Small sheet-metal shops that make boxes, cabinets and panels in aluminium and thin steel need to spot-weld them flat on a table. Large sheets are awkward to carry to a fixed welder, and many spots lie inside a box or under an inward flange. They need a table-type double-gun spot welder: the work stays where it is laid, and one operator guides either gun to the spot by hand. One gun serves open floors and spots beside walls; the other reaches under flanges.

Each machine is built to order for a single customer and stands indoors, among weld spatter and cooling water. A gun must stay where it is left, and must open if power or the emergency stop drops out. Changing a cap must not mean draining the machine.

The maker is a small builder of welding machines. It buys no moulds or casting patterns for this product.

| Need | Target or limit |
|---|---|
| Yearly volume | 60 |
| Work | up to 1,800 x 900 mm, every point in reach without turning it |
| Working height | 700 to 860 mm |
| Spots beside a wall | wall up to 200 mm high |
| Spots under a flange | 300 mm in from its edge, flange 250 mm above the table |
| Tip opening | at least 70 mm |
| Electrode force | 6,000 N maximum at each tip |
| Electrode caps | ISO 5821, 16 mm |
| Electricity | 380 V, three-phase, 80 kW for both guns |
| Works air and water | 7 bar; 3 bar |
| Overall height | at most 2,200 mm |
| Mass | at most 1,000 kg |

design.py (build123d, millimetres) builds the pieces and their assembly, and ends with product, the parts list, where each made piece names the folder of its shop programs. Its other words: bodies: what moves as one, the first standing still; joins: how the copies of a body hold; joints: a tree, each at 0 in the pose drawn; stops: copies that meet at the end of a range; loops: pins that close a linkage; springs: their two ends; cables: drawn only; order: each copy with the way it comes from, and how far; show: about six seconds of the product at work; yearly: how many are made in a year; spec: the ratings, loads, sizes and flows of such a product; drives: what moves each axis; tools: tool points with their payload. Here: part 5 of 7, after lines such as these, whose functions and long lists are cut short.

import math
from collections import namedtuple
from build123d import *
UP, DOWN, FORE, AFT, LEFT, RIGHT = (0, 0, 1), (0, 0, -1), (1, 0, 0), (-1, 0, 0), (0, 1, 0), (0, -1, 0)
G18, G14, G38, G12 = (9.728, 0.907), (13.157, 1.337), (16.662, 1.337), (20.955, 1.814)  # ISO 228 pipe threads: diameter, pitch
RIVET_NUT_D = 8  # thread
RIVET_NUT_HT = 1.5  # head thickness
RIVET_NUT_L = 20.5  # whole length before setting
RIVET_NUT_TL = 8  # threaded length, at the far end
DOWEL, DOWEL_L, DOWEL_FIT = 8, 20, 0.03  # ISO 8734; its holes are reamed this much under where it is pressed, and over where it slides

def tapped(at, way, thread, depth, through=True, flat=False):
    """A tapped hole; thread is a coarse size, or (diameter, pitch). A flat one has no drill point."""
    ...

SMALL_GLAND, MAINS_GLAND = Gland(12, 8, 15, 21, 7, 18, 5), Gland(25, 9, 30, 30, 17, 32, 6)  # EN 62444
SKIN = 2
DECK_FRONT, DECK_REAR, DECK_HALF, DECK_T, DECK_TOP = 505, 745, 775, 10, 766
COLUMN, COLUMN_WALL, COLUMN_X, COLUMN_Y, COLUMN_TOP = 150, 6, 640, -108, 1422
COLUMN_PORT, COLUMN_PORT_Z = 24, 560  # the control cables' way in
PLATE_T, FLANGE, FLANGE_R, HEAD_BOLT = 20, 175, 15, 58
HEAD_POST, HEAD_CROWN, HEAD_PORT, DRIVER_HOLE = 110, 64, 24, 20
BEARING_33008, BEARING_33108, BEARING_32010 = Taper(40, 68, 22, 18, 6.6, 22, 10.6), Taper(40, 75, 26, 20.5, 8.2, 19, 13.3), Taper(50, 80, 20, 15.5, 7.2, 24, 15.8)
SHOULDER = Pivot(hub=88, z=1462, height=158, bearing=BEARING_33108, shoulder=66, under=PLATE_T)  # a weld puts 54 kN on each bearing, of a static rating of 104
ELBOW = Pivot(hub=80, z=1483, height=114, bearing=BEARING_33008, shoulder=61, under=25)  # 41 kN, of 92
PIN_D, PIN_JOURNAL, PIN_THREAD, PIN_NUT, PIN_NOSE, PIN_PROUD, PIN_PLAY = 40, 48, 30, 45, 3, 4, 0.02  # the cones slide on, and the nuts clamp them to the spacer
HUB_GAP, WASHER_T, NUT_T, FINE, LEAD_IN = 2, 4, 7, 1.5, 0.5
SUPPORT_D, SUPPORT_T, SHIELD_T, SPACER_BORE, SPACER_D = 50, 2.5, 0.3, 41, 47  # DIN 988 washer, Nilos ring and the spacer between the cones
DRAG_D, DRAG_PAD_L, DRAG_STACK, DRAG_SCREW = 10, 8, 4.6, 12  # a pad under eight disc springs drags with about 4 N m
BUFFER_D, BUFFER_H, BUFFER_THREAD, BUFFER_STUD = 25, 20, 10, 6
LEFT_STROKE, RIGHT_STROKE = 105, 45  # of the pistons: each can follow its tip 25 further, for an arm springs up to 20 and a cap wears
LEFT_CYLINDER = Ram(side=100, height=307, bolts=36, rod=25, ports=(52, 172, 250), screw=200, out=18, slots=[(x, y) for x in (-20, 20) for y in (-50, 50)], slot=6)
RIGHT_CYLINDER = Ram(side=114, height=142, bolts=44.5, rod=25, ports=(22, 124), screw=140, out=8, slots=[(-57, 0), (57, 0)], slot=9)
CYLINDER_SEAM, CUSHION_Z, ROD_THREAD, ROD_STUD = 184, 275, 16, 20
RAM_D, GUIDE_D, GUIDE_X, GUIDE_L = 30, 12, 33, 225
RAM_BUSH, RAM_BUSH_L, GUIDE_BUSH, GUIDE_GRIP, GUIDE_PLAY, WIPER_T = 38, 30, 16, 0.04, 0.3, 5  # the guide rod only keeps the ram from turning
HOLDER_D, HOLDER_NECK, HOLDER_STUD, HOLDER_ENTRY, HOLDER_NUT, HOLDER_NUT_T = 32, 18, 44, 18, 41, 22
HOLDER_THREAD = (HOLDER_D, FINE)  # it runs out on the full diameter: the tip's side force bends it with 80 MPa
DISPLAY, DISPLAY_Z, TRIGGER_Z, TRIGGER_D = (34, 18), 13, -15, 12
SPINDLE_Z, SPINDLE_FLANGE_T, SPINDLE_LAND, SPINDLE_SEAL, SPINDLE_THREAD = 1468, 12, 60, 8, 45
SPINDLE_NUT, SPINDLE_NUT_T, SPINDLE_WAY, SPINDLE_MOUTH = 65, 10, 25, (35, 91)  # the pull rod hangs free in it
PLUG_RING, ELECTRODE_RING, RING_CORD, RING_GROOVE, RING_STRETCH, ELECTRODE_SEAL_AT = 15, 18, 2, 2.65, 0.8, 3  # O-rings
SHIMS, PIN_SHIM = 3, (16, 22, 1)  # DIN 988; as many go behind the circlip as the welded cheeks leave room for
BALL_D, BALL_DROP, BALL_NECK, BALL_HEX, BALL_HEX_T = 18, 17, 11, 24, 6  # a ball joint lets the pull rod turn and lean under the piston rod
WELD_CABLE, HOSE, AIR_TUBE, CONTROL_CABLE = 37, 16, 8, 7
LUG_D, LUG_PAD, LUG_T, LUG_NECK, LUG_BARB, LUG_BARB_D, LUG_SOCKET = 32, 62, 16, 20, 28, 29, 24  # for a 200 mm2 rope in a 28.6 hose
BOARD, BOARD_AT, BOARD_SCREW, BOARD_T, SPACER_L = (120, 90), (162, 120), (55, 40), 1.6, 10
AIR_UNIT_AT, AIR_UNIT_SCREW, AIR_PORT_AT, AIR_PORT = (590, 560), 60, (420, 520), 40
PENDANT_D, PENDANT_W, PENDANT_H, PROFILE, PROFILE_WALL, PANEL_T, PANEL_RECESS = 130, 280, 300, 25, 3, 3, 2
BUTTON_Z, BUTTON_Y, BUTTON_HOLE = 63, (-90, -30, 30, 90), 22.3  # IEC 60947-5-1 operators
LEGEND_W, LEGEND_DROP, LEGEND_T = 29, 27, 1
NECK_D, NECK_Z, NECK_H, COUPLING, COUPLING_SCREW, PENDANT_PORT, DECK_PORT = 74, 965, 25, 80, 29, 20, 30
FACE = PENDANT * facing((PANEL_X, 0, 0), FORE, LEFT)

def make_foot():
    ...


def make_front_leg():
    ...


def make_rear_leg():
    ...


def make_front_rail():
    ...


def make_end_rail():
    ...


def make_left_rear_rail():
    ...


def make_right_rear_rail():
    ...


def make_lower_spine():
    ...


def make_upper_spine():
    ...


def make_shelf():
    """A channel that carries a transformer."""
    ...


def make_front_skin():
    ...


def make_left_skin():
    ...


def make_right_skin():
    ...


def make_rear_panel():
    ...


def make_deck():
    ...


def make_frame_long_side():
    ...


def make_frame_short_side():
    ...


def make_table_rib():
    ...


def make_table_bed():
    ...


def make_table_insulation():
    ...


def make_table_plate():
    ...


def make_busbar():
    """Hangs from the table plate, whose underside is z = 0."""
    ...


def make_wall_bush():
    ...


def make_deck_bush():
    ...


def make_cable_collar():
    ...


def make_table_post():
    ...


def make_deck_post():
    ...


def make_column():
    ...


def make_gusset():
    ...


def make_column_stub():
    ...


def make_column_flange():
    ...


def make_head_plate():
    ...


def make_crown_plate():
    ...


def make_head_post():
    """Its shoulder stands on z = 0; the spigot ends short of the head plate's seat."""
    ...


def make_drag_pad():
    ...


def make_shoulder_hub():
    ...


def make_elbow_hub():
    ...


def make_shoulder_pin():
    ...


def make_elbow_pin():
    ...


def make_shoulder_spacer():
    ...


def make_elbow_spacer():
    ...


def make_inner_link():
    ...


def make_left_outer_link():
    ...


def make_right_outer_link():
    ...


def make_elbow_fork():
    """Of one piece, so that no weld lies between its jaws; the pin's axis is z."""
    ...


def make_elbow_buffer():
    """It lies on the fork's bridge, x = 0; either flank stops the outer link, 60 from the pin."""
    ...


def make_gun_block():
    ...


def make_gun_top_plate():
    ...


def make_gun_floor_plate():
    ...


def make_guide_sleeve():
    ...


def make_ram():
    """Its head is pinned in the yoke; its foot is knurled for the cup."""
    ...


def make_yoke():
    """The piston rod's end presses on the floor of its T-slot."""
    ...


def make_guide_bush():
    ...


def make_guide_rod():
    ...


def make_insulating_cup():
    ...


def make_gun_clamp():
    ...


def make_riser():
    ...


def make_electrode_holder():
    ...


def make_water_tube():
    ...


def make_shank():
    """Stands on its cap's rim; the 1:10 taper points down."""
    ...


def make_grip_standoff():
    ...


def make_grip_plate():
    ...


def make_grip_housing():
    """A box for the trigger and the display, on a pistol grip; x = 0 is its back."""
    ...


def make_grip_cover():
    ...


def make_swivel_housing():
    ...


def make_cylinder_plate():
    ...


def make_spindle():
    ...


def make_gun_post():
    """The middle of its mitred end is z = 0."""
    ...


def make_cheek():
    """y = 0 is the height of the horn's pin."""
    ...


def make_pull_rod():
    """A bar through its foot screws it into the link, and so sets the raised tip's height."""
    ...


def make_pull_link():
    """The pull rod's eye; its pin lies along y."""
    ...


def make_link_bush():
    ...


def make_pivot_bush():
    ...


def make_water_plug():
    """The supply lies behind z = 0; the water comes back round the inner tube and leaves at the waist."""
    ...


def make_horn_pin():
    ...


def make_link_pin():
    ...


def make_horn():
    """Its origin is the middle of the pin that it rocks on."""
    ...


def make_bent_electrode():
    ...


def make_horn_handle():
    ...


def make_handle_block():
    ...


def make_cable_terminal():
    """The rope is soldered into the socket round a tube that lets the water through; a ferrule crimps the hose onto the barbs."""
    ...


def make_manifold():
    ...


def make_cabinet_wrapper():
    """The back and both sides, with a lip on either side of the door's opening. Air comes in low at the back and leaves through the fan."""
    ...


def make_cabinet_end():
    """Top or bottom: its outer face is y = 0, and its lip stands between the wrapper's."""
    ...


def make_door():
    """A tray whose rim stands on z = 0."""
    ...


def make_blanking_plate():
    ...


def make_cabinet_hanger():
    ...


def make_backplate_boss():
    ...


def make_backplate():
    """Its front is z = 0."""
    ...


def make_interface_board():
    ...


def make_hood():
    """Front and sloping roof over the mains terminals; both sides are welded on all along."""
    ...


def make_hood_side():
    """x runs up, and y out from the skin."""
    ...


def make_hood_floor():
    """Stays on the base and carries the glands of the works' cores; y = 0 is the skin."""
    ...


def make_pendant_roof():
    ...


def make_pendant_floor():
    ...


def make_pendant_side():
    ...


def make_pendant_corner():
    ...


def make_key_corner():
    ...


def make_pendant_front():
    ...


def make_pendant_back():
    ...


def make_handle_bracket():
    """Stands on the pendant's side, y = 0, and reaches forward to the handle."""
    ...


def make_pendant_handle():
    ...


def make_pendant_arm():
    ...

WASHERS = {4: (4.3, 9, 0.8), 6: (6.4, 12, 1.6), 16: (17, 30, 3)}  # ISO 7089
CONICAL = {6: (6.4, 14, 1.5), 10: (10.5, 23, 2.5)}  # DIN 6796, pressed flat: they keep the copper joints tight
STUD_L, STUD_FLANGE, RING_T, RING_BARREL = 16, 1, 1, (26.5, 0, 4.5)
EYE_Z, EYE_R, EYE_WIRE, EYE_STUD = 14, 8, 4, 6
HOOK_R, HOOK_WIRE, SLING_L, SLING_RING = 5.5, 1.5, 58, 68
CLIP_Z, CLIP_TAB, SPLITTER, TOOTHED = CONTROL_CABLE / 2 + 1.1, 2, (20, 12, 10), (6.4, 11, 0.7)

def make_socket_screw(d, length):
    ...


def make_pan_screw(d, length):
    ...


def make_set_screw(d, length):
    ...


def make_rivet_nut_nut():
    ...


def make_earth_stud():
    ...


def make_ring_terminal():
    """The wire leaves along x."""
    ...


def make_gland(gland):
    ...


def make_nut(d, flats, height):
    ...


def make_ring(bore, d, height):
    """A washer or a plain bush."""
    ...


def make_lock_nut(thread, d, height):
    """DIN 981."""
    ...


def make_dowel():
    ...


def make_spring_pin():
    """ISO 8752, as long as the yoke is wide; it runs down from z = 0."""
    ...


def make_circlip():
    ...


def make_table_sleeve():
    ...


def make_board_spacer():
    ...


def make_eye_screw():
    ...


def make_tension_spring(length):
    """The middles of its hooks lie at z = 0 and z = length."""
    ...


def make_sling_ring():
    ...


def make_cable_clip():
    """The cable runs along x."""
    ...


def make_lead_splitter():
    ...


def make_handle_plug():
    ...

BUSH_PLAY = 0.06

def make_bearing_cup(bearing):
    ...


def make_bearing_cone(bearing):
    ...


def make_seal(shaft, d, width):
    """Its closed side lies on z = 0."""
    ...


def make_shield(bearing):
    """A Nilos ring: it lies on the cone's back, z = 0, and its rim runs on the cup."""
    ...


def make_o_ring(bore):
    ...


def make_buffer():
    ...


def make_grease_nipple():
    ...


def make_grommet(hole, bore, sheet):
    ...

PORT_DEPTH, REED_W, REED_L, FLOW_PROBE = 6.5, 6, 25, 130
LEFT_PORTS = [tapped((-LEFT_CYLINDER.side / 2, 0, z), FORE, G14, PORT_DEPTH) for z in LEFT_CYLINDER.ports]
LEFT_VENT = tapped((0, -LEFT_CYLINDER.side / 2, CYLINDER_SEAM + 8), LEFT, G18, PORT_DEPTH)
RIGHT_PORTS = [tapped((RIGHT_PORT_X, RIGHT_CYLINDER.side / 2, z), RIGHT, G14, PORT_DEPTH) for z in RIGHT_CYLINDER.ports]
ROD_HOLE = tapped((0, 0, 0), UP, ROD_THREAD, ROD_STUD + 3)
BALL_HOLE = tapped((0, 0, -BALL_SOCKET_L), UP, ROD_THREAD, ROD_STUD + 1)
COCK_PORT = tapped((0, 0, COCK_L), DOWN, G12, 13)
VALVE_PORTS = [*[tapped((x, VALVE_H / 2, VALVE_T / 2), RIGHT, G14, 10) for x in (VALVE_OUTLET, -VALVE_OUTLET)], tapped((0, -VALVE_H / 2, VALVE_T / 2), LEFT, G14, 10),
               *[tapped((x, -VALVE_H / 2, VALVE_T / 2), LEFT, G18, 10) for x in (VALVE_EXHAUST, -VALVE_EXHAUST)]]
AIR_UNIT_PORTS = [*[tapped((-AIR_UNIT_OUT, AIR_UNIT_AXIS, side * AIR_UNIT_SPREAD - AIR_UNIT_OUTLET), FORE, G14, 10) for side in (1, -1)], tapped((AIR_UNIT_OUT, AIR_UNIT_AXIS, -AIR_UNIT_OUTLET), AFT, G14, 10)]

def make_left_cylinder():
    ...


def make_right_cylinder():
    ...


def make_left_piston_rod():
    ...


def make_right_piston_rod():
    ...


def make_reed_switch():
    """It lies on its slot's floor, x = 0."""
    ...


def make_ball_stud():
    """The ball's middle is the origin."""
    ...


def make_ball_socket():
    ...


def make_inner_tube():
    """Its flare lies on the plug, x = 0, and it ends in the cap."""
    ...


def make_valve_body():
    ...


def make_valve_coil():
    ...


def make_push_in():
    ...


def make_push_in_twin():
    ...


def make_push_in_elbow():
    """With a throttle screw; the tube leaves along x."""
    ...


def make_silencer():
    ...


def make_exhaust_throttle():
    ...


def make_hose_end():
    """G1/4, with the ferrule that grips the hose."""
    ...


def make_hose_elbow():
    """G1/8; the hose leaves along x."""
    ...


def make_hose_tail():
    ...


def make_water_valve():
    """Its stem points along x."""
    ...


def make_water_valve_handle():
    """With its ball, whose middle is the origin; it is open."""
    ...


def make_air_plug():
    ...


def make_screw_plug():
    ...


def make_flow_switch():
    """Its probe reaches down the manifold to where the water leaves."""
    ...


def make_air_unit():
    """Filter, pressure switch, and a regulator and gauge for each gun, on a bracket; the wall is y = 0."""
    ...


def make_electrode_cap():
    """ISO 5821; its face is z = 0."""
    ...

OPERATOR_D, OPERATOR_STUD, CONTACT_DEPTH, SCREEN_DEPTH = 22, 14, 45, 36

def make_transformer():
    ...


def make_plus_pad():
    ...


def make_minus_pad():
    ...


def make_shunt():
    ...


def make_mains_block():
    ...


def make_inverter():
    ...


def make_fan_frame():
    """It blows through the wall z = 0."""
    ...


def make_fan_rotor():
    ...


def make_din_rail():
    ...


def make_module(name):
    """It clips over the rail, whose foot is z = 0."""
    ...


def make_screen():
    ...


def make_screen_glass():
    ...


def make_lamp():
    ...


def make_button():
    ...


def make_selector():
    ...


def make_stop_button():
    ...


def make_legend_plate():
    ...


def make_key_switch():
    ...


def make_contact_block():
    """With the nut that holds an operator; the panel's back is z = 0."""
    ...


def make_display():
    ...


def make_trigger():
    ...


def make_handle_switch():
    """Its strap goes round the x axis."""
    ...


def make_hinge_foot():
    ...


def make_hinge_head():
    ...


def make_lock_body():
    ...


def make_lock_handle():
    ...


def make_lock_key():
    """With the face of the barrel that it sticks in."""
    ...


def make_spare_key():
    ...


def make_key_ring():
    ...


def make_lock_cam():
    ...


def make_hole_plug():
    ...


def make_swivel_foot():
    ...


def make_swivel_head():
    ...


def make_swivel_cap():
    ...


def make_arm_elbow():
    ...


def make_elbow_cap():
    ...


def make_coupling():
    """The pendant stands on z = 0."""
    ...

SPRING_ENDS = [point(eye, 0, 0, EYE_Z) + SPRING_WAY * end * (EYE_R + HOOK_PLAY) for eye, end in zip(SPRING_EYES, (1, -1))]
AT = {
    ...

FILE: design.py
    **{name: [FACE * Pos(x, BUTTON_Z, LEGEND_T)] for name, x in zip(("Lamp", "Start button", "Selector", "Stop button"), BUTTON_Y)},
    "Contact block": [FACE * Pos(x, BUTTON_Z, -PANEL_T) for x in BUTTON_Y[:3]],
    "Stop contacts": [FACE * Pos(BUTTON_Y[3], BUTTON_Z, -PANEL_T)],
}

if __name__ == "__main__":
    foot = make_foot()
    front_leg = make_front_leg()
    rear_leg = make_rear_leg()
    front_rail = make_front_rail()
    end_rail = make_end_rail()
    left_rear_rail = make_left_rear_rail()
    right_rear_rail = make_right_rear_rail()
    shelf = make_shelf()

    rivet_nut_nut = make_rivet_nut_nut()
    socket_screw_4x8 = make_socket_screw(4, 8)
    washer_4 = make_ring(*WASHERS[4])
    frame_long_side = make_frame_long_side()
    frame_short_side = make_frame_short_side()
    table_rib = make_table_rib()
    table_sleeve = make_table_sleeve()
    socket_screw_6x12 = make_socket_screw(6, 12)
    cable_collar = make_cable_collar()
    deck_bush = make_deck_bush()
    wall_bush = make_wall_bush()
    gusset = make_gusset()
    dowel = make_dowel()
    washer_16 = make_ring(*WASHERS[16])
    socket_screw_16x45 = make_socket_screw(16, 45)
    transformer = make_transformer()
    plus_pad = make_plus_pad()
    minus_pad = make_minus_pad()
    socket_screw_8x35 = make_socket_screw(8, 35)
    shunt = make_shunt()
    shunt_washer = make_ring(*CONICAL[10])
    socket_screw_10x25 = make_socket_screw(10, 25)
    busbar = make_busbar()
    busbar_washer = make_ring(*CONICAL[6])
    socket_screw_6x20 = make_socket_screw(6, 20)
    cable_terminal = make_cable_terminal()
    cable_ferrule = make_ring(LUG_BARB_D, WELD_CABLE, LUG_BARB)
    socket_screw_10x30 = make_socket_screw(10, 30)
    socket_screw_10x80 = make_socket_screw(10, 80)
    manifold = make_manifold()
    socket_screw_6x8 = make_socket_screw(6, 8)
    hose_tail = make_hose_tail()
    water_valve = make_water_valve()
    water_valve_handle = make_water_valve_handle()
    hose_end = make_hose_end()
    hose_elbow = make_hose_elbow()
    nut_6 = make_nut(6, 10, 5.2)
    push_in = make_push_in()
    valve_body = make_valve_body()
    valve_coil = make_valve_coil()
    socket_screw_4x30 = make_socket_screw(4, 30)
    exhaust_throttle = make_exhaust_throttle()
    silencer = make_silencer()
    push_in_elbow = make_push_in_elbow()
    reed_switch = make_reed_switch()
    shoulder_hub = make_shoulder_hub()
    shoulder_bearing_cup = make_bearing_cup(SHOULDER.bearing)
    shoulder_bearing_cone = make_bearing_cone(SHOULDER.bearing)
    shoulder_seal = make_shield(SHOULDER.bearing)
    shoulder_spacer = make_shoulder_spacer()
    shoulder_pin = make_shoulder_pin()
    support_washer = make_ring(PIN_D, SUPPORT_D, SUPPORT_T)
    pin_washer = make_ring(PIN_THREAD + 1, PIN_NUT + 7, WASHER_T)
    pin_nut = make_lock_nut(PIN_THREAD, PIN_NUT, NUT_T)
    grease_nipple = make_grease_nipple()
    drag_pad = make_drag_pad()
    drag_spring = make_ring(DRAG_D / 2 + 0.2, DRAG_D, DRAG_STACK)
    drag_screw = make_set_screw(DRAG_SCREW, DRAG_SCREW)
    elbow_hub = make_elbow_hub()
    elbow_bearing_cup = make_bearing_cup(ELBOW.bearing)
    elbow_bearing_cone = make_bearing_cone(ELBOW.bearing)
    elbow_seal = make_shield(ELBOW.bearing)
    elbow_spacer = make_elbow_spacer()
    elbow_pin = make_elbow_pin()
    inner_link_piece = make_inner_link()
    elbow_fork = make_elbow_fork()
    elbow_buffer = make_elbow_buffer()
    buffer = make_buffer()
    cable_clip = make_cable_clip()
    lead_splitter = make_lead_splitter()
    pan_screw_4x8 = make_pan_screw(4, 8)
    eye_screw = make_eye_screw()
    cable_spring = make_tension_spring(SLING_L)
    sling_ring = make_sling_ring()
    ram_bush = make_ring(RAM_D + BUSH_PLAY, RAM_BUSH, RAM_BUSH_L)
    socket_screw_8x200 = make_socket_screw(8, 200)
    socket_screw_8x50 = make_socket_screw(8, 50)
    shank = make_shank()
    electrode_cap = make_electrode_cap()
    grip_standoff = make_grip_standoff()
    washer_6 = make_ring(*WASHERS[6])
    pan_screw_2_9x9_5 = make_pan_screw(2.9, 9.5)
    swivel_bearing_cup = make_bearing_cup(BEARING_32010)
    swivel_bearing_cone = make_bearing_cone(BEARING_32010)
    cheek = make_cheek()
    socket_screw_8x140 = make_socket_screw(8, 140)
    link_bush = make_link_bush()
    circlip = make_circlip()
    pin_shim = make_ring(*PIN_SHIM)
    socket_screw_6x30 = make_socket_screw(6, 30)
    pivot_bush = make_pivot_bush()
    handle_plug = make_handle_plug()
    set_screw_8x8 = make_set_screw(8, 8)
    socket_screw_5x10 = make_socket_screw(5, 10)
    earth_stud = make_earth_stud()
    hood_side = make_hood_side()
    mains_gland = make_gland(MAINS_GLAND)
    mains_gland_nut = make_nut(MAINS_GLAND.thread, MAINS_GLAND.nut, MAINS_GLAND.nut_height)
    earth_washer = make_ring(*TOOTHED)
    ring_terminal = make_ring_terminal()
    pan_screw_4_8x13 = make_pan_screw(4.8, 13)
    cabinet_end = make_cabinet_end()
    cabinet_hanger = make_cabinet_hanger()
    pan_screw_2_9x6_5 = make_pan_screw(2.9, 6.5)
    hole_plug = make_hole_plug()
    backplate_boss = make_backplate_boss()
    inverter = make_inverter()
    board_spacer = make_board_spacer()
    pan_screw_3x6 = make_pan_screw(3, 6)
    hinge_foot = make_hinge_foot()
    hinge_head = make_hinge_head()
    pan_screw_5x8 = make_pan_screw(5, 8)
    pendant_side = make_pendant_side()
    pendant_corner = make_pendant_corner()
    handle_bracket = make_handle_bracket()
    pan_screw_4_2x13 = make_pan_screw(4.2, 13)
    pendant_handle = make_pendant_handle()
    pan_screw_4x12 = make_pan_screw(4, 12)
    contact_block = make_contact_block()
    legend_plate = make_legend_plate()
    lock_key = make_lock_key()
    spare_key = make_spare_key()
    key_ring = make_key_ring()
    assembly = Compound(children=[
        *[place * foot for place in AT["Foot"]],  # Foot
        *[place * front_leg for place in AT["Front leg"]],  # Front leg
        *[place * rear_leg for place in AT["Rear leg"]],  # Rear leg
        *[place * front_rail for place in AT["Front rail"]],  # Front rail
        *[place * end_rail for place in AT["End rail"]],  # End rail
        *[place * left_rear_rail for place in AT["Left rear rail"]],  # Left rear rail
        *[place * right_rear_rail for place in AT["Right rear rail"]],  # Right rear rail
        AT["Lower spine"][0] * make_lower_spine(),  # Lower spine-1
        AT["Upper spine"][0] * make_upper_spine(),  # Upper spine-1
        *[place * shelf for place in AT["Shelf"]],  # Shelf
        *[place * rivet_nut_nut for place in AT["Rivet nut"]],  # Rivet nut
        AT["Front skin"][0] * make_front_skin(),  # Front skin-1
        AT["Left skin"][0] * make_left_skin(),  # Left skin-1
        AT["Right skin"][0] * make_right_skin(),  # Right skin-1
        AT["Rear panel"][0] * make_rear_panel(),  # Rear panel-1
        *[place * socket_screw_4x8 for place in AT["Panel screw"]],  # Panel screw
        *[place * washer_4 for place in AT["Panel washer"]],  # Panel washer
        AT["Deck"][0] * make_deck(),  # Deck-1
        *[place * frame_long_side for place in AT["Frame long side"]],  # Frame long side
        *[place * frame_short_side for place in AT["Frame short side"]],  # Frame short side
        *[place * table_rib for place in AT["Table rib"]],  # Table rib
        AT["Table bed"][0] * make_table_bed(),  # Table bed-1
        AT["Table insulation"][0] * make_table_insulation(),  # Table insulation-1
        AT["Table plate"][0] * make_table_plate(),  # Table plate-1
        *[place * table_sleeve for place in AT["Table sleeve"]],  # Table sleeve
        *[place * washer_6 for place in AT["Table washer"]],  # Table washer
        *[place * socket_screw_6x20 for place in AT["Table screw"]],  # Table screw
        AT["Table post"][0] * make_table_post(),  # Table post-1
        AT["Deck post"][0] * make_deck_post(),  # Deck post-1
        *[place * cable_collar for place in AT["Cable collar"]],  # Cable collar
        *[place * deck_bush for place in AT["Deck bush"]],  # Deck bush
        AT["Deck grommet"][0] * make_grommet(DECK_PORT, DECK_PORT - 6, DECK_T),  # Deck grommet-1
        *[place * wall_bush for place in AT["Wall bush"]],  # Wall bush
        AT["Column"][0] * make_column(),  # Column-1
        AT["Column grommet"][0] * make_grommet(COLUMN_PORT, COLUMN_PORT - 6, COLUMN_WALL),  # Column grommet-1
        AT["Head grommet"][0] * make_grommet(HEAD_PORT, HEAD_PORT - 6, PLATE_T),  # Head grommet-1
        *[place * gusset for place in AT["Gusset"]],  # Gusset
        AT["Column stub"][0] * make_column_stub(),  # Column stub-1
        AT["Column flange"][0] * make_column_flange(),  # Column flange-1
        AT["Head plate"][0] * make_head_plate(),  # Head plate-1
        AT["Head post"][0] * make_head_post(),  # Head post-1
        AT["Crown plate"][0] * make_crown_plate(),  # Crown plate-1
        *[place * dowel for place in AT["Head dowel"]],  # Head dowel
        *[place * washer_16 for place in AT["Head washer"]],  # Head washer
        *[place * socket_screw_16x45 for place in AT["Head bolt"]],  # Head bolt
        *[place * transformer for place in AT["Transformer"]],  # Transformer
        *[place * plus_pad for place in AT["Plus pad"]],  # Plus pad
        *[place * minus_pad for place in AT["Minus pad"]],  # Minus pad
        *[place * socket_screw_8x35 for place in AT["Transformer bolt"]],  # Transformer bolt
        *[place * shunt for place in AT["Shunt"]],  # Shunt
        *[place * shunt_washer for place in AT["Shunt washer"]],  # Shunt washer
        *[place * socket_screw_10x25 for place in AT["Shunt bolt"]],  # Shunt bolt
        *[place * busbar for place in AT["Busbar"]],  # Busbar
        *[place * busbar_washer for place in AT["Busbar washer"]],  # Busbar washer
        *[place * socket_screw_6x20 for place in AT["Busbar screw"]],  # Busbar screw
        *[place * cable_terminal for place in AT["Cable terminal"]],  # Cable terminal
        *[place * cable_ferrule for place in AT["Cable ferrule"]],  # Cable ferrule
        *[place * shunt_washer for place in AT["Terminal washer"]],  # Terminal washer
        *[place * socket_screw_10x30 for place in AT["Terminal bolt"]],  # Terminal bolt
        *[place * socket_screw_10x80 for place in AT["Horn bolt"]],  # Horn bolt
        *[place * manifold for place in AT["Manifold"]],  # Manifold
        *[place * socket_screw_6x8 for place in AT["Manifold screw"]],  # Manifold screw
        *[place * hose_tail for place in AT["Hose tail"]],  # Hose tail
        *[place * water_valve for place in AT["Water valve"]],  # Water valve
        *[place * water_valve_handle for place in AT["Water valve handle"]],  # Water valve handle
        AT["Manifold plug"][0] * make_screw_plug(),  # Manifold plug-1
        AT["Flow switch"][0] * make_flow_switch(),  # Flow switch-1
        *[place * hose_end for place in AT["Hose end"]],  # Hose end
        *[place * hose_elbow for place in AT["Transformer elbow"]],  # Transformer elbow
        *[place * hose_elbow for place in AT["Terminal elbow"]],  # Terminal elbow
        *[place * hose_elbow for place in AT["Gun elbow"]],  # Gun elbow
        AT["Air unit"][0] * make_air_unit(),  # Air unit-1
        *[place * socket_screw_6x12 for place in AT["Air unit screw"]],  # Air unit screw
        *[place * nut_6 for place in AT["Air unit nut"]],  # Air unit nut
        AT["Air plug"][0] * make_air_plug(),  # Air plug-1
        AT["Air grommet"][0] * make_grommet(AIR_PORT, AIR_PORT - 8, SKIN),  # Air grommet-1
        *[place * push_in for place in AT["Air unit fitting"]],  # Air unit fitting
        AT["Twin fitting"][0] * make_push_in_twin(),  # Twin fitting-1
        *[place * valve_body for place in AT["Valve"]],  # Valve
        *[place * valve_coil for place in AT["Valve coil"]],  # Valve coil
        *[place * socket_screw_4x30 for place in AT["Valve screw"]],  # Valve screw
        *[place * push_in for place in AT["Valve fitting"]],  # Valve fitting
        *[place * exhaust_throttle for place in AT["Exhaust throttle"]],  # Exhaust throttle
        *[place * silencer for place in AT["Silencer"]],  # Silencer
        *[place * push_in for place in AT["Cylinder fitting"]],  # Cylinder fitting
        *[place * push_in_elbow for place in AT["Throttle elbow"]],  # Throttle elbow
        AT["Left reed switch"][0] * reed_switch,  # Left reed switch-1
        AT["Right reed switch"][0] * reed_switch,  # Right reed switch-1
        *[place * shoulder_hub for place in AT["Shoulder hub"]],  # Shoulder hub
        *[place * shoulder_bearing_cup for place in AT["Shoulder bearing cup"]],  # Shoulder bearing cup
        *[place * shoulder_bearing_cone for place in AT["Shoulder bearing cone"]],  # Shoulder bearing cone
        *[place * shoulder_seal for place in AT["Shoulder seal"]],  # Shoulder seal
        *[place * shoulder_spacer for place in AT["Shoulder spacer"]],  # Shoulder spacer
        *[place * shoulder_pin for place in AT["Shoulder pin"]],  # Shoulder pin
        *[place * support_washer for place in AT["Shoulder support washer"]],  # Shoulder support washer
        *[place * pin_washer for place in AT["Shoulder washer"]],  # Shoulder washer
        *[place * pin_nut for place in AT["Shoulder nut"]],  # Shoulder nut
        *[place * grease_nipple for place in AT["Shoulder nipple"]],  # Shoulder nipple
        *[place * drag_screw for place in AT["Shoulder drag screw"]],  # Shoulder drag screw
        *[place * elbow_hub for place in AT["Elbow hub"]],  # Elbow hub
        *[place * elbow_bearing_cup for place in AT["Elbow bearing cup"]],  # Elbow bearing cup
        *[place * elbow_bearing_cone for place in AT["Elbow bearing cone"]],  # Elbow bearing cone
        *[place * elbow_seal for place in AT["Elbow seal"]],  # Elbow seal
        *[place * elbow_spacer for place in AT["Elbow spacer"]],  # Elbow spacer
        *[place * elbow_pin for place in AT["Elbow pin"]],  # Elbow pin
        *[place * support_washer for place in AT["Elbow support washer"]],  # Elbow support washer
        *[place * pin_washer for place in AT["Elbow washer"]],  # Elbow washer
        *[place * pin_nut for place in AT["Elbow nut"]],  # Elbow nut
        *[place * grease_nipple for place in AT["Elbow nipple"]],  # Elbow nipple
        *[place * drag_screw for place in AT["Elbow drag screw"]],  # Elbow drag screw
        *[place * inner_link_piece for place in AT["Inner link"]],  # Inner link
        *[place * elbow_fork for place in AT["Elbow fork"]],  # Elbow fork
        *[place * elbow_buffer for place in AT["Elbow buffer"]],  # Elbow buffer
        *[place * washer_6 for place in AT["Buffer washer"]],  # Buffer washer
        *[place * socket_screw_6x20 for place in AT["Buffer screw"]],  # Buffer screw
        *[place * drag_pad for place in AT["Drag pad"]],  # Drag pad
        *[place * drag_spring for place in AT["Drag spring"]],  # Drag spring
        AT["Left outer link"][0] * make_left_outer_link(),  # Left outer link-1
        AT["Right outer link"][0] * make_right_outer_link(),  # Right outer link-1
        *[place * buffer for place in AT["Buffer"]],  # Buffer
        *[place * cable_clip for place in AT["Cable clip"]],  # Cable clip
        *[place * lead_splitter for place in AT["Lead splitter"]],  # Lead splitter
        *[place * pan_screw_4x8 for place in AT["Clip screw"]],  # Clip screw
        *[place * eye_screw for place in AT["Eye screw"]],  # Eye screw
        AT["Insulating eye"][0] * eye_screw,  # Insulating eye-1
        *[place * cable_spring for place in AT["Cable spring"]],  # Cable spring
        *[place * sling_ring for place in AT["Cable ring"]],  # Cable ring
        AT["Gun block"][0] * make_gun_block(),  # Gun block-1
        AT["Gun top plate"][0] * make_gun_top_plate(),  # Gun top plate-1
        AT["Gun floor plate"][0] * make_gun_floor_plate(),  # Gun floor plate-1
        AT["Guide sleeve"][0] * make_guide_sleeve(),  # Guide sleeve-1
        *[place * socket_screw_6x20 for place in AT["Guide screw"]],  # Guide screw
        *[place * ram_bush for place in AT["Ram bush"]],  # Ram bush
        AT["Guide bush"][0] * make_guide_bush(),  # Guide bush-1
        AT["Wiper"][0] * make_ring(RAM_D, RAM_BUSH, WIPER_T),  # Wiper-1
        AT["Left cylinder"][0] * make_left_cylinder(),  # Left cylinder-1
        AT["Left piston rod"][0] * make_left_piston_rod(),  # Left piston rod-1
        *[place * socket_screw_8x200 for place in AT["Left cylinder screw"]],  # Left cylinder screw
        AT["Yoke"][0] * make_yoke(),  # Yoke-1
        AT["Yoke screw"][0] * socket_screw_6x20,  # Yoke screw-1
        AT["Ram pin"][0] * make_spring_pin(),  # Ram pin-1
        AT["Guide rod"][0] * make_guide_rod(),  # Guide rod-1
        AT["Ram"][0] * make_ram(),  # Ram-1
        AT["Insulating cup"][0] * make_insulating_cup(),  # Insulating cup-1
        AT["Gun clamp"][0] * make_gun_clamp(),  # Gun clamp-1
        *[place * socket_screw_8x50 for place in AT["Clamp screw"]],  # Clamp screw
        AT["Riser"][0] * make_riser(),  # Riser-1
        *[place * shunt_washer for place in AT["Riser washer"]],  # Riser washer
        *[place * socket_screw_10x25 for place in AT["Riser bolt"]],  # Riser bolt
        AT["Water tube"][0] * make_water_tube(),  # Water tube-1
        AT["Electrode holder"][0] * make_electrode_holder(),  # Electrode holder-1
        AT["Holder nut"][0] * make_nut(HOLDER_D, HOLDER_NUT, HOLDER_NUT_T),  # Holder nut-1
        *[place * shank for place in AT["Shank"]],  # Shank
        *[place * electrode_cap for place in AT["Electrode cap"]],  # Electrode cap
        *[place * grip_standoff for place in AT["Grip standoff"]],  # Grip standoff
        AT["Grip plate"][0] * make_grip_plate(),  # Grip plate-1
        AT["Grip housing"][0] * make_grip_housing(),  # Grip housing-1
        *[place * washer_6 for place in AT["Grip washer"]],  # Grip washer
        *[place * socket_screw_6x20 for place in AT["Grip screw"]],  # Grip screw
        AT["Grip gland"][0] * make_gland(SMALL_GLAND),  # Grip gland-1
        AT["Grip gland nut"][0] * make_nut(SMALL_GLAND.thread, SMALL_GLAND.nut, SMALL_GLAND.nut_height),  # Grip gland nut-1
        AT["Grip cover"][0] * make_grip_cover(),  # Grip cover-1
        *[place * pan_screw_2_9x9_5 for place in AT["Cover screw"]],  # Cover screw
        AT["Display"][0] * make_display(),  # Display-1
        AT["Trigger"][0] * make_trigger(),  # Trigger-1
        AT["Trigger nut"][0] * make_nut(TRIGGER_D, 15, 2.5),  # Trigger nut-1
        AT["Swivel housing"][0] * make_swivel_housing(),  # Swivel housing-1
        AT["Cylinder plate"][0] * make_cylinder_plate(),  # Cylinder plate-1
        *[place * swivel_bearing_cup for place in AT["Swivel bearing cup"]],  # Swivel bearing cup
        *[place * swivel_bearing_cone for place in AT["Swivel bearing cone"]],  # Swivel bearing cone
        AT["Swivel seal"][0] * make_seal(SPINDLE_LAND, BEARING_32010.outside, SPINDLE_SEAL),  # Swivel seal-1
        AT["Stop pin"][0] * dowel,  # Stop pin-1
        AT["Swivel drag screw"][0] * drag_screw,  # Swivel drag screw-1
        AT["Spindle"][0] * make_spindle(),  # Spindle-1
        AT["Spindle nut"][0] * make_lock_nut(SPINDLE_THREAD, SPINDLE_NUT, SPINDLE_NUT_T),  # Spindle nut-1
        AT["Gun post"][0] * make_gun_post(),  # Gun post-1
        *[place * cheek for place in AT["Cheek"]],  # Cheek
        AT["Right cylinder"][0] * make_right_cylinder(),  # Right cylinder-1
        AT["Right piston rod"][0] * make_right_piston_rod(),  # Right piston rod-1
        *[place * socket_screw_8x140 for place in AT["Right cylinder screw"]],  # Right cylinder screw
        AT["Pull rod"][0] * make_pull_rod(),  # Pull rod-1
        AT["Ball stud"][0] * make_ball_stud(),  # Ball stud-1
        AT["Ball socket"][0] * make_ball_socket(),  # Ball socket-1
        AT["Rod nut"][0] * make_nut(ROD_THREAD, 24, 8),  # Rod nut-1
        AT["Pull link"][0] * make_pull_link(),  # Pull link-1
        *[place * link_bush for place in AT["Link bush"]],  # Link bush
        AT["Horn pin"][0] * make_horn_pin(),  # Horn pin-1
        AT["Link pin"][0] * make_link_pin(),  # Link pin-1
        *[place * pin_shim for place in AT["Pin shim"]],  # Pin shim
        *[place * circlip for place in AT["Circlip"]],  # Circlip
        AT["Horn"][0] * make_horn(),  # Horn-1
        *[place * pivot_bush for place in AT["Pivot bush"]],  # Pivot bush
        AT["Water plug"][0] * make_water_plug(),  # Water plug-1
        AT["Bent electrode"][0] * make_bent_electrode(),  # Bent electrode-1
        AT["Plug seal"][0] * make_o_ring(PLUG_RING),  # Plug seal-1
        AT["Inner tube"][0] * make_inner_tube(),  # Inner tube-1
        AT["Electrode seal"][0] * make_o_ring(ELECTRODE_RING),  # Electrode seal-1
        *[place * socket_screw_6x30 for place in AT["Electrode screw"]],  # Electrode screw
        AT["Handle block"][0] * make_handle_block(),  # Handle block-1
        AT["Horn handle"][0] * make_horn_handle(),  # Horn handle-1
        *[place * handle_plug for place in AT["Handle plug"]],  # Handle plug
        AT["Handle screw"][0] * set_screw_8x8,  # Handle screw-1
        AT["Handle switch"][0] * make_handle_switch(),  # Handle switch-1
        AT["Balance spring"][0] * make_tension_spring((SPRING_ENDS[1] - SPRING_ENDS[0]).length),  # Balance spring-1
        AT["Mains block"][0] * make_mains_block(),  # Mains block-1
        *[place * socket_screw_5x10 for place in AT["Mains screw"]],  # Mains screw
        AT["Hood"][0] * make_hood(),  # Hood-1
        *[place * hood_side for place in AT["Hood side"]],  # Hood side
        *[place * pan_screw_4x8 for place in AT["Hood screw"]],  # Hood screw
        *[place * socket_screw_6x12 for place in AT["Earth screw"]],  # Earth screw
        *[place * earth_stud for place in AT["Earth stud"]],  # Earth stud
        *[place * earth_washer for place in AT["Earth washer"]],  # Earth washer
        *[place * ring_terminal for place in AT["Ring terminal"]],  # Ring terminal
        *[place * nut_6 for place in AT["Earth nut"]],  # Earth nut
        AT["Hood floor"][0] * make_hood_floor(),  # Hood floor-1
        *[place * mains_gland for place in AT["Mains gland"]],  # Mains gland
        *[place * mains_gland_nut for place in AT["Mains gland nut"]],  # Mains gland nut
        AT["Fan frame"][0] * make_fan_frame(),  # Fan frame-1
        AT["Fan rotor"][0] * make_fan_rotor(),  # Fan rotor-1
        *[place * pan_screw_4_8x13 for place in AT["Fan screw"]],  # Fan screw
        AT["Cabinet wrapper"][0] * make_cabinet_wrapper(),  # Cabinet wrapper-1
        *[place * cabinet_end for place in AT["Cabinet end"]],  # Cabinet end
        *[place * cabinet_hanger for place in AT["Cabinet hanger"]],  # Cabinet hanger
        *[place * socket_screw_8x35 for place in AT["Cabinet bolt"]],  # Cabinet bolt
        AT["Blanking plate"][0] * make_blanking_plate(),  # Blanking plate-1
        *[place * pan_screw_2_9x6_5 for place in AT["Blanking screw"]],  # Blanking screw
        *[place * hole_plug for place in AT["Hole plug"]],  # Hole plug
        *[place * backplate_boss for place in AT["Backplate boss"]],  # Backplate boss
        AT["Backplate"][0] * make_backplate(),  # Backplate-1
        *[place * socket_screw_6x12 for place in AT["Backplate screw"]],  # Backplate screw
        *[place * inverter for place in AT["Inverter"]],  # Inverter
        *[place * socket_screw_5x10 for place in AT["Inverter screw"]],  # Inverter screw
        AT["DIN rail"][0] * make_din_rail(),  # DIN rail-1
        *[place * pan_screw_4x8 for place in AT["Rail screw"]],  # Rail screw
        AT["Breaker"][0] * make_module("Breaker"),  # Breaker-1
        AT["Contactor"][0] * make_module("Contactor"),  # Contactor-1
        AT["Safety relay"][0] * make_module("Safety relay"),  # Safety relay-1
        AT["Power supply"][0] * make_module("Power supply"),  # Power supply-1
        AT["PLC"][0] * make_module("PLC"),  # PLC-1
        *[place * board_spacer for place in AT["Board spacer"]],  # Board spacer
        AT["Interface board"][0] * make_interface_board(),  # Interface board-1
        *[place * pan_screw_3x6 for place in AT["Board screw"]],  # Board screw
        AT["Door"][0] * make_door(),  # Door-1
        *[place * hinge_foot for place in AT["Hinge foot"]],  # Hinge foot
        *[place * hinge_head for place in AT["Hinge head"]],  # Hinge head
        AT["Lock body"][0] * make_lock_body(),  # Lock body-1
        *[place * pan_screw_5x8 for place in AT["Lock screw"]],  # Lock screw
        AT["Lock handle"][0] * make_lock_handle(),  # Lock handle-1
        AT["Lock key"][0] * lock_key,  # Lock key-1
        *[place * key_ring for place in AT["Key ring"]],  # Key ring
        *[place * spare_key for place in AT["Spare key"]],  # Spare key
        AT["Lock cam"][0] * make_lock_cam(),  # Lock cam-1
        AT["Cam screw"][0] * pan_screw_5x8,  # Cam screw-1
        AT["Swivel foot"][0] * make_swivel_foot(),  # Swivel foot-1
        AT["Swivel head"][0] * make_swivel_head(),  # Swivel head-1
        AT["Swivel cap"][0] * make_swivel_cap(),  # Swivel cap-1
        *[place * socket_screw_6x20 for place in AT["Swivel screw"]],  # Swivel screw
        AT["Pendant arm"][0] * make_pendant_arm(),  # Pendant arm-1
        *[place * set_screw_8x8 for place in AT["Arm screw"]],  # Arm screw
        AT["Arm elbow"][0] * make_arm_elbow(),  # Arm elbow-1
        AT["Elbow cap"][0] * make_elbow_cap(),  # Elbow cap-1
        AT["Coupling"][0] * make_coupling(),  # Coupling-1
        *[place * set_screw_8x8 for place in AT["Joint screw"]],  # Joint screw
        *[place * socket_screw_6x12 for place in AT["Coupling screw"]],  # Coupling screw
        AT["Pendant floor"][0] * make_pendant_floor(),  # Pendant floor-1
        *[place * pendant_side for place in AT["Pendant side"]],  # Pendant side
        AT["Pendant roof"][0] * make_pendant_roof(),  # Pendant roof-1
        *[place * pendant_corner for place in AT["Pendant corner"]],  # Pendant corner
        AT["Key corner"][0] * make_key_corner(),  # Key corner-1
        AT["Key switch"][0] * make_key_switch(),  # Key switch-1
        AT["Pendant key"][0] * lock_key,  # Pendant key-1
        AT["Pendant grommet"][0] * make_grommet(PENDANT_PORT, PENDANT_PORT - 6, PROFILE_WALL),  # Pendant grommet-1
        *[place * handle_bracket for place in AT["Handle bracket"]],  # Handle bracket
        *[place * pan_screw_4_2x13 for place in AT["Bracket screw"]],  # Bracket screw
        *[place * pendant_handle for place in AT["Pendant handle"]],  # Pendant handle
        *[place * pan_screw_4x12 for place in AT["Pendant handle screw"]],  # Pendant handle screw
        AT["Pendant front"][0] * make_pendant_front(),  # Pendant front-1
        AT["Pendant back"][0] * make_pendant_back(),  # Pendant back-1
        *[place * pan_screw_4_2x13 for place in AT["Pendant screw"]],  # Pendant screw
        AT["Screen"][0] * make_screen(),  # Screen-1
        AT["Screen glass"][0] * make_screen_glass(),  # Screen glass-1
        *[place * pan_screw_4x8 for place in AT["Screen screw"]],  # Screen screw
        AT["Lamp"][0] * make_lamp(),  # Lamp-1
        AT["Start button"][0] * make_button(),  # Start button-1
        AT["Selector"][0] * make_selector(),  # Selector-1
        AT["Stop button"][0] * make_stop_button(),  # Stop button-1
        *[place * contact_block for place in AT["Contact block"]],  # Contact block
        AT["Stop contacts"][0] * contact_block,  # Stop contacts-1
        *[place * legend_plate for place in AT["Legend plate"]],  # Legend plate
    ])


# Pieces
PAINT, STEEL, STRONG, ALLOY, BRASS, ALUMINIUM = "#d2d1c8 paint", "mild steel S235", "structural steel S355", "alloy steel 42CrMo4", "brass C360", "aluminium 6063-T6"
RAD = 3.05  # the least bend of a cable, in diameters


def numbers(vector):
    return [round(value, 4) + 0.0 for value in vector]


def threads(*bores, male=False):
    return [{"male": male, "d": b.d, "pitch": b.pitch, "from": numbers(b.at), "to": numbers(Vector(b.at) + Vector(b.way) * b.depth)} for b in bores if b.pitch]


def stud(thread, length, z=0):
    """An outside thread that runs down from z."""
    return threads(tapped((0, 0, z), DOWN, thread, length), male=True)


def made(material, finish, *names):
    return {name: {"folder": name.lower().replace(" ", "_"), "material": material, "finish": finish} for name in names}


def standard(size, *names):
    return {name: {"bought": size} for name in names}


def unit(name, material, finish, grams, threaded=None):
    return {"bought": name, "material": material, "finish": finish, "grams": grams, **({"threads": threaded} if threaded else {})}


def gland_pieces(name, gland, grams):
    bought, thread = f"cable gland M{gland.thread} x 1.5, cable to {gland.cable} mm, nylon", (gland.thread, FINE)
    return {name: unit(bought, "PA6", "light grey plastic", grams[0], stud(thread, gland.stud)),
            f"{name} nut": unit(f"gland locknut M{gland.thread} x 1.5, nylon", "PA6", "light grey plastic", grams[1], threads(tapped((0, 0, 0), UP, thread, gland.nut_height)))}


def pivot_pieces(name, pivot, bearing, grams):
    b = pivot.bearing
    race = f"taper roller bearing {bearing}, {b.bore} x {b.outside} x {b.width}"
    return {
        f"{name} bearing cup": unit(race, "bearing steel 100Cr6", "ground steel", grams[0]),
        f"{name} bearing cone": unit(race, "bearing steel 100Cr6", "ground steel", grams[1]),
        f"{name} seal": unit(f"Nilos ring {bearing} AV", "steel", "zinc steel", grams[2]),
        f"{name} support washer": unit(f"support washer DIN 988 S {PIN_D} x {SUPPORT_D} x {SUPPORT_T}", "spring steel", "blackened steel", 14),
        f"{name} washer": unit(f"support washer {PIN_THREAD + 1} x {PIN_NUT + 7} x {WASHER_T}", "steel", "blackened steel", 43),
        f"{name} nut": unit(f"slotted lock nut DIN 981 KM6, M{PIN_THREAD}x1.5", "steel", "blackened steel", 43, threads(tapped((0, 0, 0), UP, (PIN_THREAD, FINE), NUT_T))),
        f"{name} nipple": unit("grease nipple M6, DIN 71412 A", "steel", "zinc steel", 3, stud(6, 5.5)),
        f"{name} drag screw": DRAG_SCREW_PIECE,
    }


LEFT_AIR = f"tandem air cylinder, two pistons of 80, stroke {LEFT_STROKE}, 10 bar, cushioned, grooved rod end, with reed switch 24 V"
RIGHT_AIR = f"tandem compact air cylinder, two pistons of 100, stroke {RIGHT_STROKE}, 10 bar, cushioned, with reed switch 24 V"
WELDING = "water-cooled welding transformer with rectifier, 1000 Hz, 40 kVA, 500 V to 12 V, with thermostat, current coil and earthed minus"
COOLING_FAN = "axial fan 120 x 120 x 25, 24 V 4 W, 135 m3/h"
SOLENOID, HMI, SWING_HANDLE = "pneumatic solenoid valve 5/2 with spring return, G1/4, 24 V DC 3 W", "touch screen 7 inch, 24 V 8 W", "swing-handle cabinet lock with key"
BASE_JOINT, TOP_JOINT = "support arm base swivel 60 x 70 with friction brake", "support arm elbow 60 x 70 with swivel coupling and friction brake"
BALL_JOINT = f"axial ball joint M{ROD_THREAD}, ball {BALL_D}, hardened and greased, 20 kN"
COCK, KEY_LOCK = "ball valve G1/2, male to female, T handle, 15 bar", "key switch 12 mm, 24 V, with key"
CONTACT_THREAD = threads(tapped((0, 0, 0), DOWN, (OPERATOR_D, 1), 13))
HOSE_ELBOW_PIECE = unit("hose elbow G1/8 with ferrule, hose 10 x 16", "brass", "brass", 55, stud(G18, 7))
PUSH_IN_PIECE = unit("push-in fitting G1/4, 8 mm tube, straight, 10 bar", "brass", "nickel", 22, stud(G14, 6))
OPERATOR_THREAD = stud((OPERATOR_D, 1), OPERATOR_STUD)
DRAG_SCREW_PIECE = unit(f"set screw ISO 4026 M{DRAG_SCREW} x {DRAG_SCREW}, socket 6, self-locking by a nylon patch", "steel", "blackened steel", 7, stud(DRAG_SCREW, DRAG_SCREW))
DOWEL_PIECE = unit(f"hardened dowel pin {DOWEL} m6 x {DOWEL_L}, ISO 8734", "hardened steel", "ground steel", 7.9)

pieces = {
    **made(STEEL, PAINT, "Foot", "Front leg", "Rear leg", "Front rail", "End rail", "Left rear rail", "Right rear rail", "Lower spine", "Upper spine", "Shelf", "Front skin", "Left skin", "Right skin",
           "Rear panel", "Deck", "Frame long side", "Frame short side", "Table rib", "Table bed", "Column stub", "Grip standoff", "Grip plate", "Handle block", "Hood", "Hood side", "Hood floor", "Cabinet wrapper", "Cabinet end",
           "Cabinet hanger", "Blanking plate", "Backplate boss", "Door"),
    **made(STRONG, PAINT, "Column", "Gusset", "Column flange", "Head plate", "Head post", "Crown plate", "Shoulder hub", "Elbow hub", "Inner link", "Elbow fork",
           "Left outer link", "Right outer link", "Gun block", "Gun top plate", "Gun floor plate", "Swivel housing", "Cylinder plate", "Spindle", "Gun post", "Cheek"),
    **made(STRONG, "zinc steel", "Yoke", "Pull link"),
    **made(STEEL, "zinc steel", "Backplate"),
    **made(ALLOY, "blackened steel", "Shoulder pin", "Elbow pin", "Shoulder spacer", "Elbow spacer", "Horn pin", "Link pin"),
    **made("hardened shaft steel", "chrome", "Ram", "Guide rod"),
    **made("steel C45", "zinc steel", "Pull rod"),

    **made("phosphor bronze", "bronze", "Guide bush"),
    **made("steel C45", "chrome", "Guide sleeve"),
    **made("stainless steel 304", "polished stainless steel", "Horn handle"),
    **made("copper", "copper", "Table plate", "Busbar", "Riser", "Cable terminal", "Water tube"),
    **made("copper CuCr1Zr", "copper", "Electrode holder", "Shank", "Bent electrode"),  # ISO 5182 A2/2: holder and shanks of aged bar; the electrode is bent solution-treated and then aged
    **made(BRASS, "brass", "Gun clamp", "Horn", "Water plug", "Manifold"),
    **made("phenolic laminate", "#6b3a1e plastic", "Table insulation", "Insulating cup", "Link bush", "Pivot bush", "Drag pad"),
    **made("TPU", "black plastic", "Elbow buffer"),  # 90 Shore A
    **made("acetal (POM)", "white plastic", "Table post", "Deck post", "Cable collar", "Deck bush", "Wall bush"),
    **made(ALUMINIUM, "#dcdcda paint", "Pendant arm", "Pendant floor", "Pendant side", "Pendant roof"),
    **made("aluminium 6061-T6", "aluminium", "Pendant handle"),
    **made("aluminium 5052-H32", "#e6e6e4 paint", "Pendant front", "Pendant back", "Grip cover"),
    **made("PA12", "#2a2a2c plastic", "Pendant corner", "Key corner"),
    **made("PA12", "#c4c4c0 plastic", "Handle bracket", "Grip housing"),
    **made("FR4", "green plastic", "Interface board"),
    **standard("ISO4762 M4x8", "Panel screw"),
    **standard("ISO4762 M4x30", "Valve screw"),
    **standard("ISO4762 M5x10", "Inverter screw", "Mains screw"),
    **standard("ISO4762 M6x8", "Manifold screw"),
    **standard("ISO4762 M6x12", "Backplate screw", "Coupling screw", "Air unit screw", "Earth screw"),
    **standard("ISO4762 M6x20", "Table screw", "Grip screw", "Busbar screw", "Guide screw", "Swivel screw", "Buffer screw", "Yoke screw"),
    **standard("ISO4762 M6x30", "Electrode screw"),
    **standard("ISO4762 M8x35", "Transformer bolt", "Cabinet bolt"),
    **standard("ISO4762 M8x50", "Clamp screw"),
    **standard(f"ISO4762 M8x{LEFT_CYLINDER.screw}", "Left cylinder screw"),
    **standard(f"ISO4762 M8x{RIGHT_CYLINDER.screw}", "Right cylinder screw"),
    **standard("ISO4762 M10x25", "Shunt bolt", "Riser bolt"),
    **standard("ISO4762 M10x30", "Terminal bolt"),
    **standard("ISO4762 M10x80", "Horn bolt"),
    **standard("ISO4762 M16x45", "Head bolt"),  # class 10.9, drawn up to 115 kN: both guns together pull one with 88 at most
    **standard("ISO7045 M3x6", "Board screw"),
    **standard("ISO7045 M4x8", "Clip screw", "Rail screw", "Hood screw", "Screen screw"),
    **standard("ISO7045 M4x12", "Pendant handle screw"),
    **standard("ISO7045 M5x8", "Lock screw", "Cam screw"),
    **standard("TAPPING 2.9x6.5", "Blanking screw"),
    **standard("TAPPING 2.9x9.5", "Cover screw"),
    **standard("TAPPING 4.2x13", "Bracket screw", "Pendant screw"),
    **standard("TAPPING 4.8x13", "Fan screw"),
    **standard("ISO4026 M8x8", "Arm screw", "Handle screw"),
    **standard("ISO4032 M6", "Air unit nut", "Earth nut"),
    **standard("ISO4035 M16", "Rod nut"),
    **standard(f"ORING {PLUG_RING}x{RING_CORD}", "Plug seal"),
    **standard(f"ORING {ELECTRODE_RING}x{RING_CORD}", "Electrode seal"),
    **standard("ISO7089 M4", "Panel washer"),
    **standard("ISO7089 M6", "Table washer", "Grip washer", "Buffer washer"),
    **standard("ISO7089 M16", "Head washer"),  # 300 HV
    **{name: unit("conical spring washer DIN 6796 M10", "spring steel", "zinc steel", 6.5) for name in ("Shunt washer", "Terminal washer", "Riser washer")},
    "Busbar washer": unit("conical spring washer DIN 6796 M6", "spring steel", "zinc steel", 1.4),
    "Stop pin": DOWEL_PIECE,
    "Head dowel": DOWEL_PIECE,
    "Rivet nut": unit("blind rivet nut M8, flat head, sheet 3-5.5, steel", "steel", "zinc steel", 7.3, threads(tapped((0, 0, RIVET_NUT_HT - RIVET_NUT_L), UP, RIVET_NUT_D, RIVET_NUT_TL))),
    "Swivel drag screw": DRAG_SCREW_PIECE,
    "Drag spring": unit("stack of 8 disc springs DIN 2093 A 10 x 5.2 x 0.5, free length 6, 325 N", "spring steel", "blackened steel", 1.8),
    **gland_pieces("Mains gland", MAINS_GLAND, (19, 2.8)),
    **gland_pieces("Grip gland", SMALL_GLAND, (4, 1)),
    **pivot_pieces("Shoulder", SHOULDER, "33108", (165, 335, 10)),
    **pivot_pieces("Elbow", ELBOW, "33008", (110, 210, 8)),
    "Swivel bearing cup": unit("taper roller bearing 32010, 50 x 80 x 20", "bearing steel 100Cr6", "ground steel", 120),
    "Swivel bearing cone": unit("taper roller bearing 32010, 50 x 80 x 20", "bearing steel 100Cr6", "ground steel", 250),
    "Swivel seal": unit("rotary shaft seal 60 x 80 x 8, type A", "rubber NBR", "black rubber", 39),
    "Spindle nut": unit("self-locking slotted nut KM9, M45x1.5", "steel", "blackened steel", 120, threads(tapped((0, 0, 0), UP, (SPINDLE_THREAD, FINE), SPINDLE_NUT_T))),
    "Ram bush": unit("sintered bronze bush 30 x 38 x 30", "sintered bronze", "bronze", 85),
    "Ram pin": unit("slotted spring pin ISO 8752 5 x 40, heavy duty, 17.54 kN", "spring steel", "oiled spring steel", 3.7),
    "Pin shim": unit("shim ring 16 x 22 x 1, steel, DIN 988", "steel", "steel", 1.4),
    "Inner tube": {**unit("PTFE tube 6 x 4, one end flared", "PTFE", "white plastic", 12), "flexible": True},
    "Wiper": unit("rod wiper 30 x 38 x 5", "rubber NBR", "black rubber", 3),
    "Circlip": unit("shaft circlip DIN 471 16 x 1, groove 15.2 x 1.1", "spring steel", "blackened steel", 0.8),
    "Buffer": unit(f"stop pin {BUFFER_D} x {BUFFER_H}, steel core in a polyurethane sleeve, stud M{BUFFER_THREAD}", "steel", "black rubber", 45, stud(BUFFER_THREAD, BUFFER_STUD)),
    "Table sleeve": unit("insulating shoulder washer M6, 9 x 16, shoulder 8.8 long", "PA6-GF30", "white plastic", 0.9),
    "Eye screw": unit("eye screw M6", "steel", "zinc steel", 10, stud(6, EYE_STUD)),
    "Insulating eye": unit("eye screw M6, nylon", "PA6", "black plastic", 1.5, stud(6, EYE_STUD)),  # the spring carries no weld current past the horn's bushes
    "Cable ferrule": unit("crimp ferrule for a 37 mm hose, 28 long", "brass", "nickel", 40),
    "Cable spring": unit("tension spring 12 x 1.5 with closed loops, free length 55", "spring steel", "blackened steel", 13),
    "Balance spring": unit("tension spring 12 x 1.5 with closed loops, free length 150", "spring steel", "zinc steel", 43),
    "Cable ring": unit("split cable ring 68 x 4", "steel", "zinc steel", 21),
    "Cable clip": unit("P-clip for 7 mm cable, nylon", "PA6", "black plastic", 0.6),
    "Board spacer": unit("hexagon standoff M3 x 10, male and female", "brass", "nickel", 2, stud(3, 6) + threads(tapped((0, 0, SPACER_L), DOWN, 3, 7))),
    "Left cylinder": unit(LEFT_AIR, "aluminium", "#cdcecb paint", 4800, threads(*LEFT_PORTS, LEFT_VENT)),
    "Left piston rod": unit(LEFT_AIR, "steel", "chrome", 1600),
    "Right cylinder": unit(RIGHT_AIR, "aluminium", "#cdcecb paint", 2800, threads(*RIGHT_PORTS)),
    "Right piston rod": unit(RIGHT_AIR, "steel", "chrome", 1050, threads(ROD_HOLE)),
    "Ball stud": unit(BALL_JOINT, "hardened steel", "zinc steel", 80, stud(ROD_THREAD, ROD_STUD, BALL_DROP + ROD_STUD)),
    "Ball socket": unit(BALL_JOINT, "steel", "zinc steel", 205, threads(BALL_HOLE)),
    "Left reed switch": unit(LEFT_AIR, "PA6", "black plastic", 4),
    "Right reed switch": unit(RIGHT_AIR, "PA6", "black plastic", 4),
    "Valve": unit(SOLENOID, "aluminium", "aluminium", 118, threads(*VALVE_PORTS)),
    "Valve coil": unit(SOLENOID, "PA6", "black plastic", 83),
    "Valve fitting": PUSH_IN_PIECE,
    "Cylinder fitting": PUSH_IN_PIECE,
    "Air unit fitting": PUSH_IN_PIECE,
    "Twin fitting": unit("push-in Y fitting G1/4, two 8 mm tubes, 10 bar", "brass", "nickel", 32, stud(G14, 6)),
    "Throttle elbow": unit("push-in elbow with throttle G1/4, 8 mm tube, 10 bar", "brass", "nickel", 38, stud(G14, 6)),
    "Exhaust throttle": unit("exhaust throttle with silencer and lock nut G1/8", "brass", "brass", 15, stud(G18, 6)),
    "Silencer": unit("sintered silencer G1/8", "sintered bronze", "brass", 9, stud(G18, 6)),
    "Air unit": unit("air service unit G1/4: filter, pressure switch, two regulators with gauges, 10 bar in, 6.3 bar out at most", "aluminium", "#8d8f8c paint", 900, threads(*AIR_UNIT_PORTS)),
    "Air plug": unit("air coupling plug G1/4, 7.2 mm", "brass", "brass", 18, stud(G14, 8)),
    "Air grommet": unit("rubber grommet 32 for a 40 hole", "rubber", "black rubber", 5),
    "Column grommet": unit("rubber grommet 18 for a 24 hole in a 6 mm wall", "rubber", "black rubber", 3),
    "Head grommet": unit("rubber grommet 18 for a 24 hole in a 20 mm plate", "rubber", "black rubber", 6),
    "Deck grommet": unit("rubber grommet 24 for a 30 hole in a 10 mm plate", "rubber", "black rubber", 5),
    "Pendant grommet": unit("rubber grommet 14 for a 20 hole", "rubber", "black rubber", 2),
    "Handle plug": unit("rubber end plug for round tube 22 x 2", "rubber", "black rubber", 2),
    "Earth washer": unit("toothed lock washer DIN 6798 A 6.4", "spring steel", "zinc steel", 0.4),
    "Earth stud": unit("weld stud M6 x 16, ISO 13918 PT, steel 4.8, copper plated", STEEL, "copper", 3, stud(6, STUD_L - 2, STUD_L)),
    "Ring terminal": unit("crimp ring terminal M6", "copper", "tin", 6),
    "Fan frame": unit(COOLING_FAN, "PBT-GF30", "black plastic", 100),
    "Fan rotor": unit(COOLING_FAN, "PBT-GF30", "black plastic", 70),
    "Lead splitter": unit("moulded cable splitter connector, 1 to 3, 24 V 4 A, with screw lug", "PA6", "light grey plastic", 5),
    "Hose tail": unit("hose barb fitting G1/2, hose 19 mm, straight", "brass", "brass", 90, stud(G12, 12)),
    "Water valve": unit(COCK, "brass", "brass", 125, stud(G12, 12) + threads(COCK_PORT)),
    "Water valve handle": unit(COCK, "aluminium", "black paint", 9),
    "Hose end": unit("hose end G1/4 with ferrule, hose 10 x 16", "brass", "brass", 45, stud(G14, 9)),
    "Transformer elbow": HOSE_ELBOW_PIECE,
    "Terminal elbow": HOSE_ELBOW_PIECE,
    "Gun elbow": HOSE_ELBOW_PIECE,
    "Manifold plug": unit("screw plug DIN 908 G3/8, hexagon socket 8", "brass", "brass", 25, stud(G38, 12)),
    "Flow switch": unit(f"thermal water flow switch G3/8, probe {FLOW_PROBE} long, three wires, 24 V 2 W", "brass", "brass", 160, stud(G38, 12)),
    "Holder nut": unit(f"brass nut M{HOLDER_D}x1.5, {HOLDER_NUT} across flats", "brass", "brass", 120, threads(tapped((0, 0, 0), UP, HOLDER_THREAD, HOLDER_NUT_T))),
    "Electrode cap": unit("electrode cap ISO 5821 B 16 x 20, CuCrZr", "copper", "copper", 20),
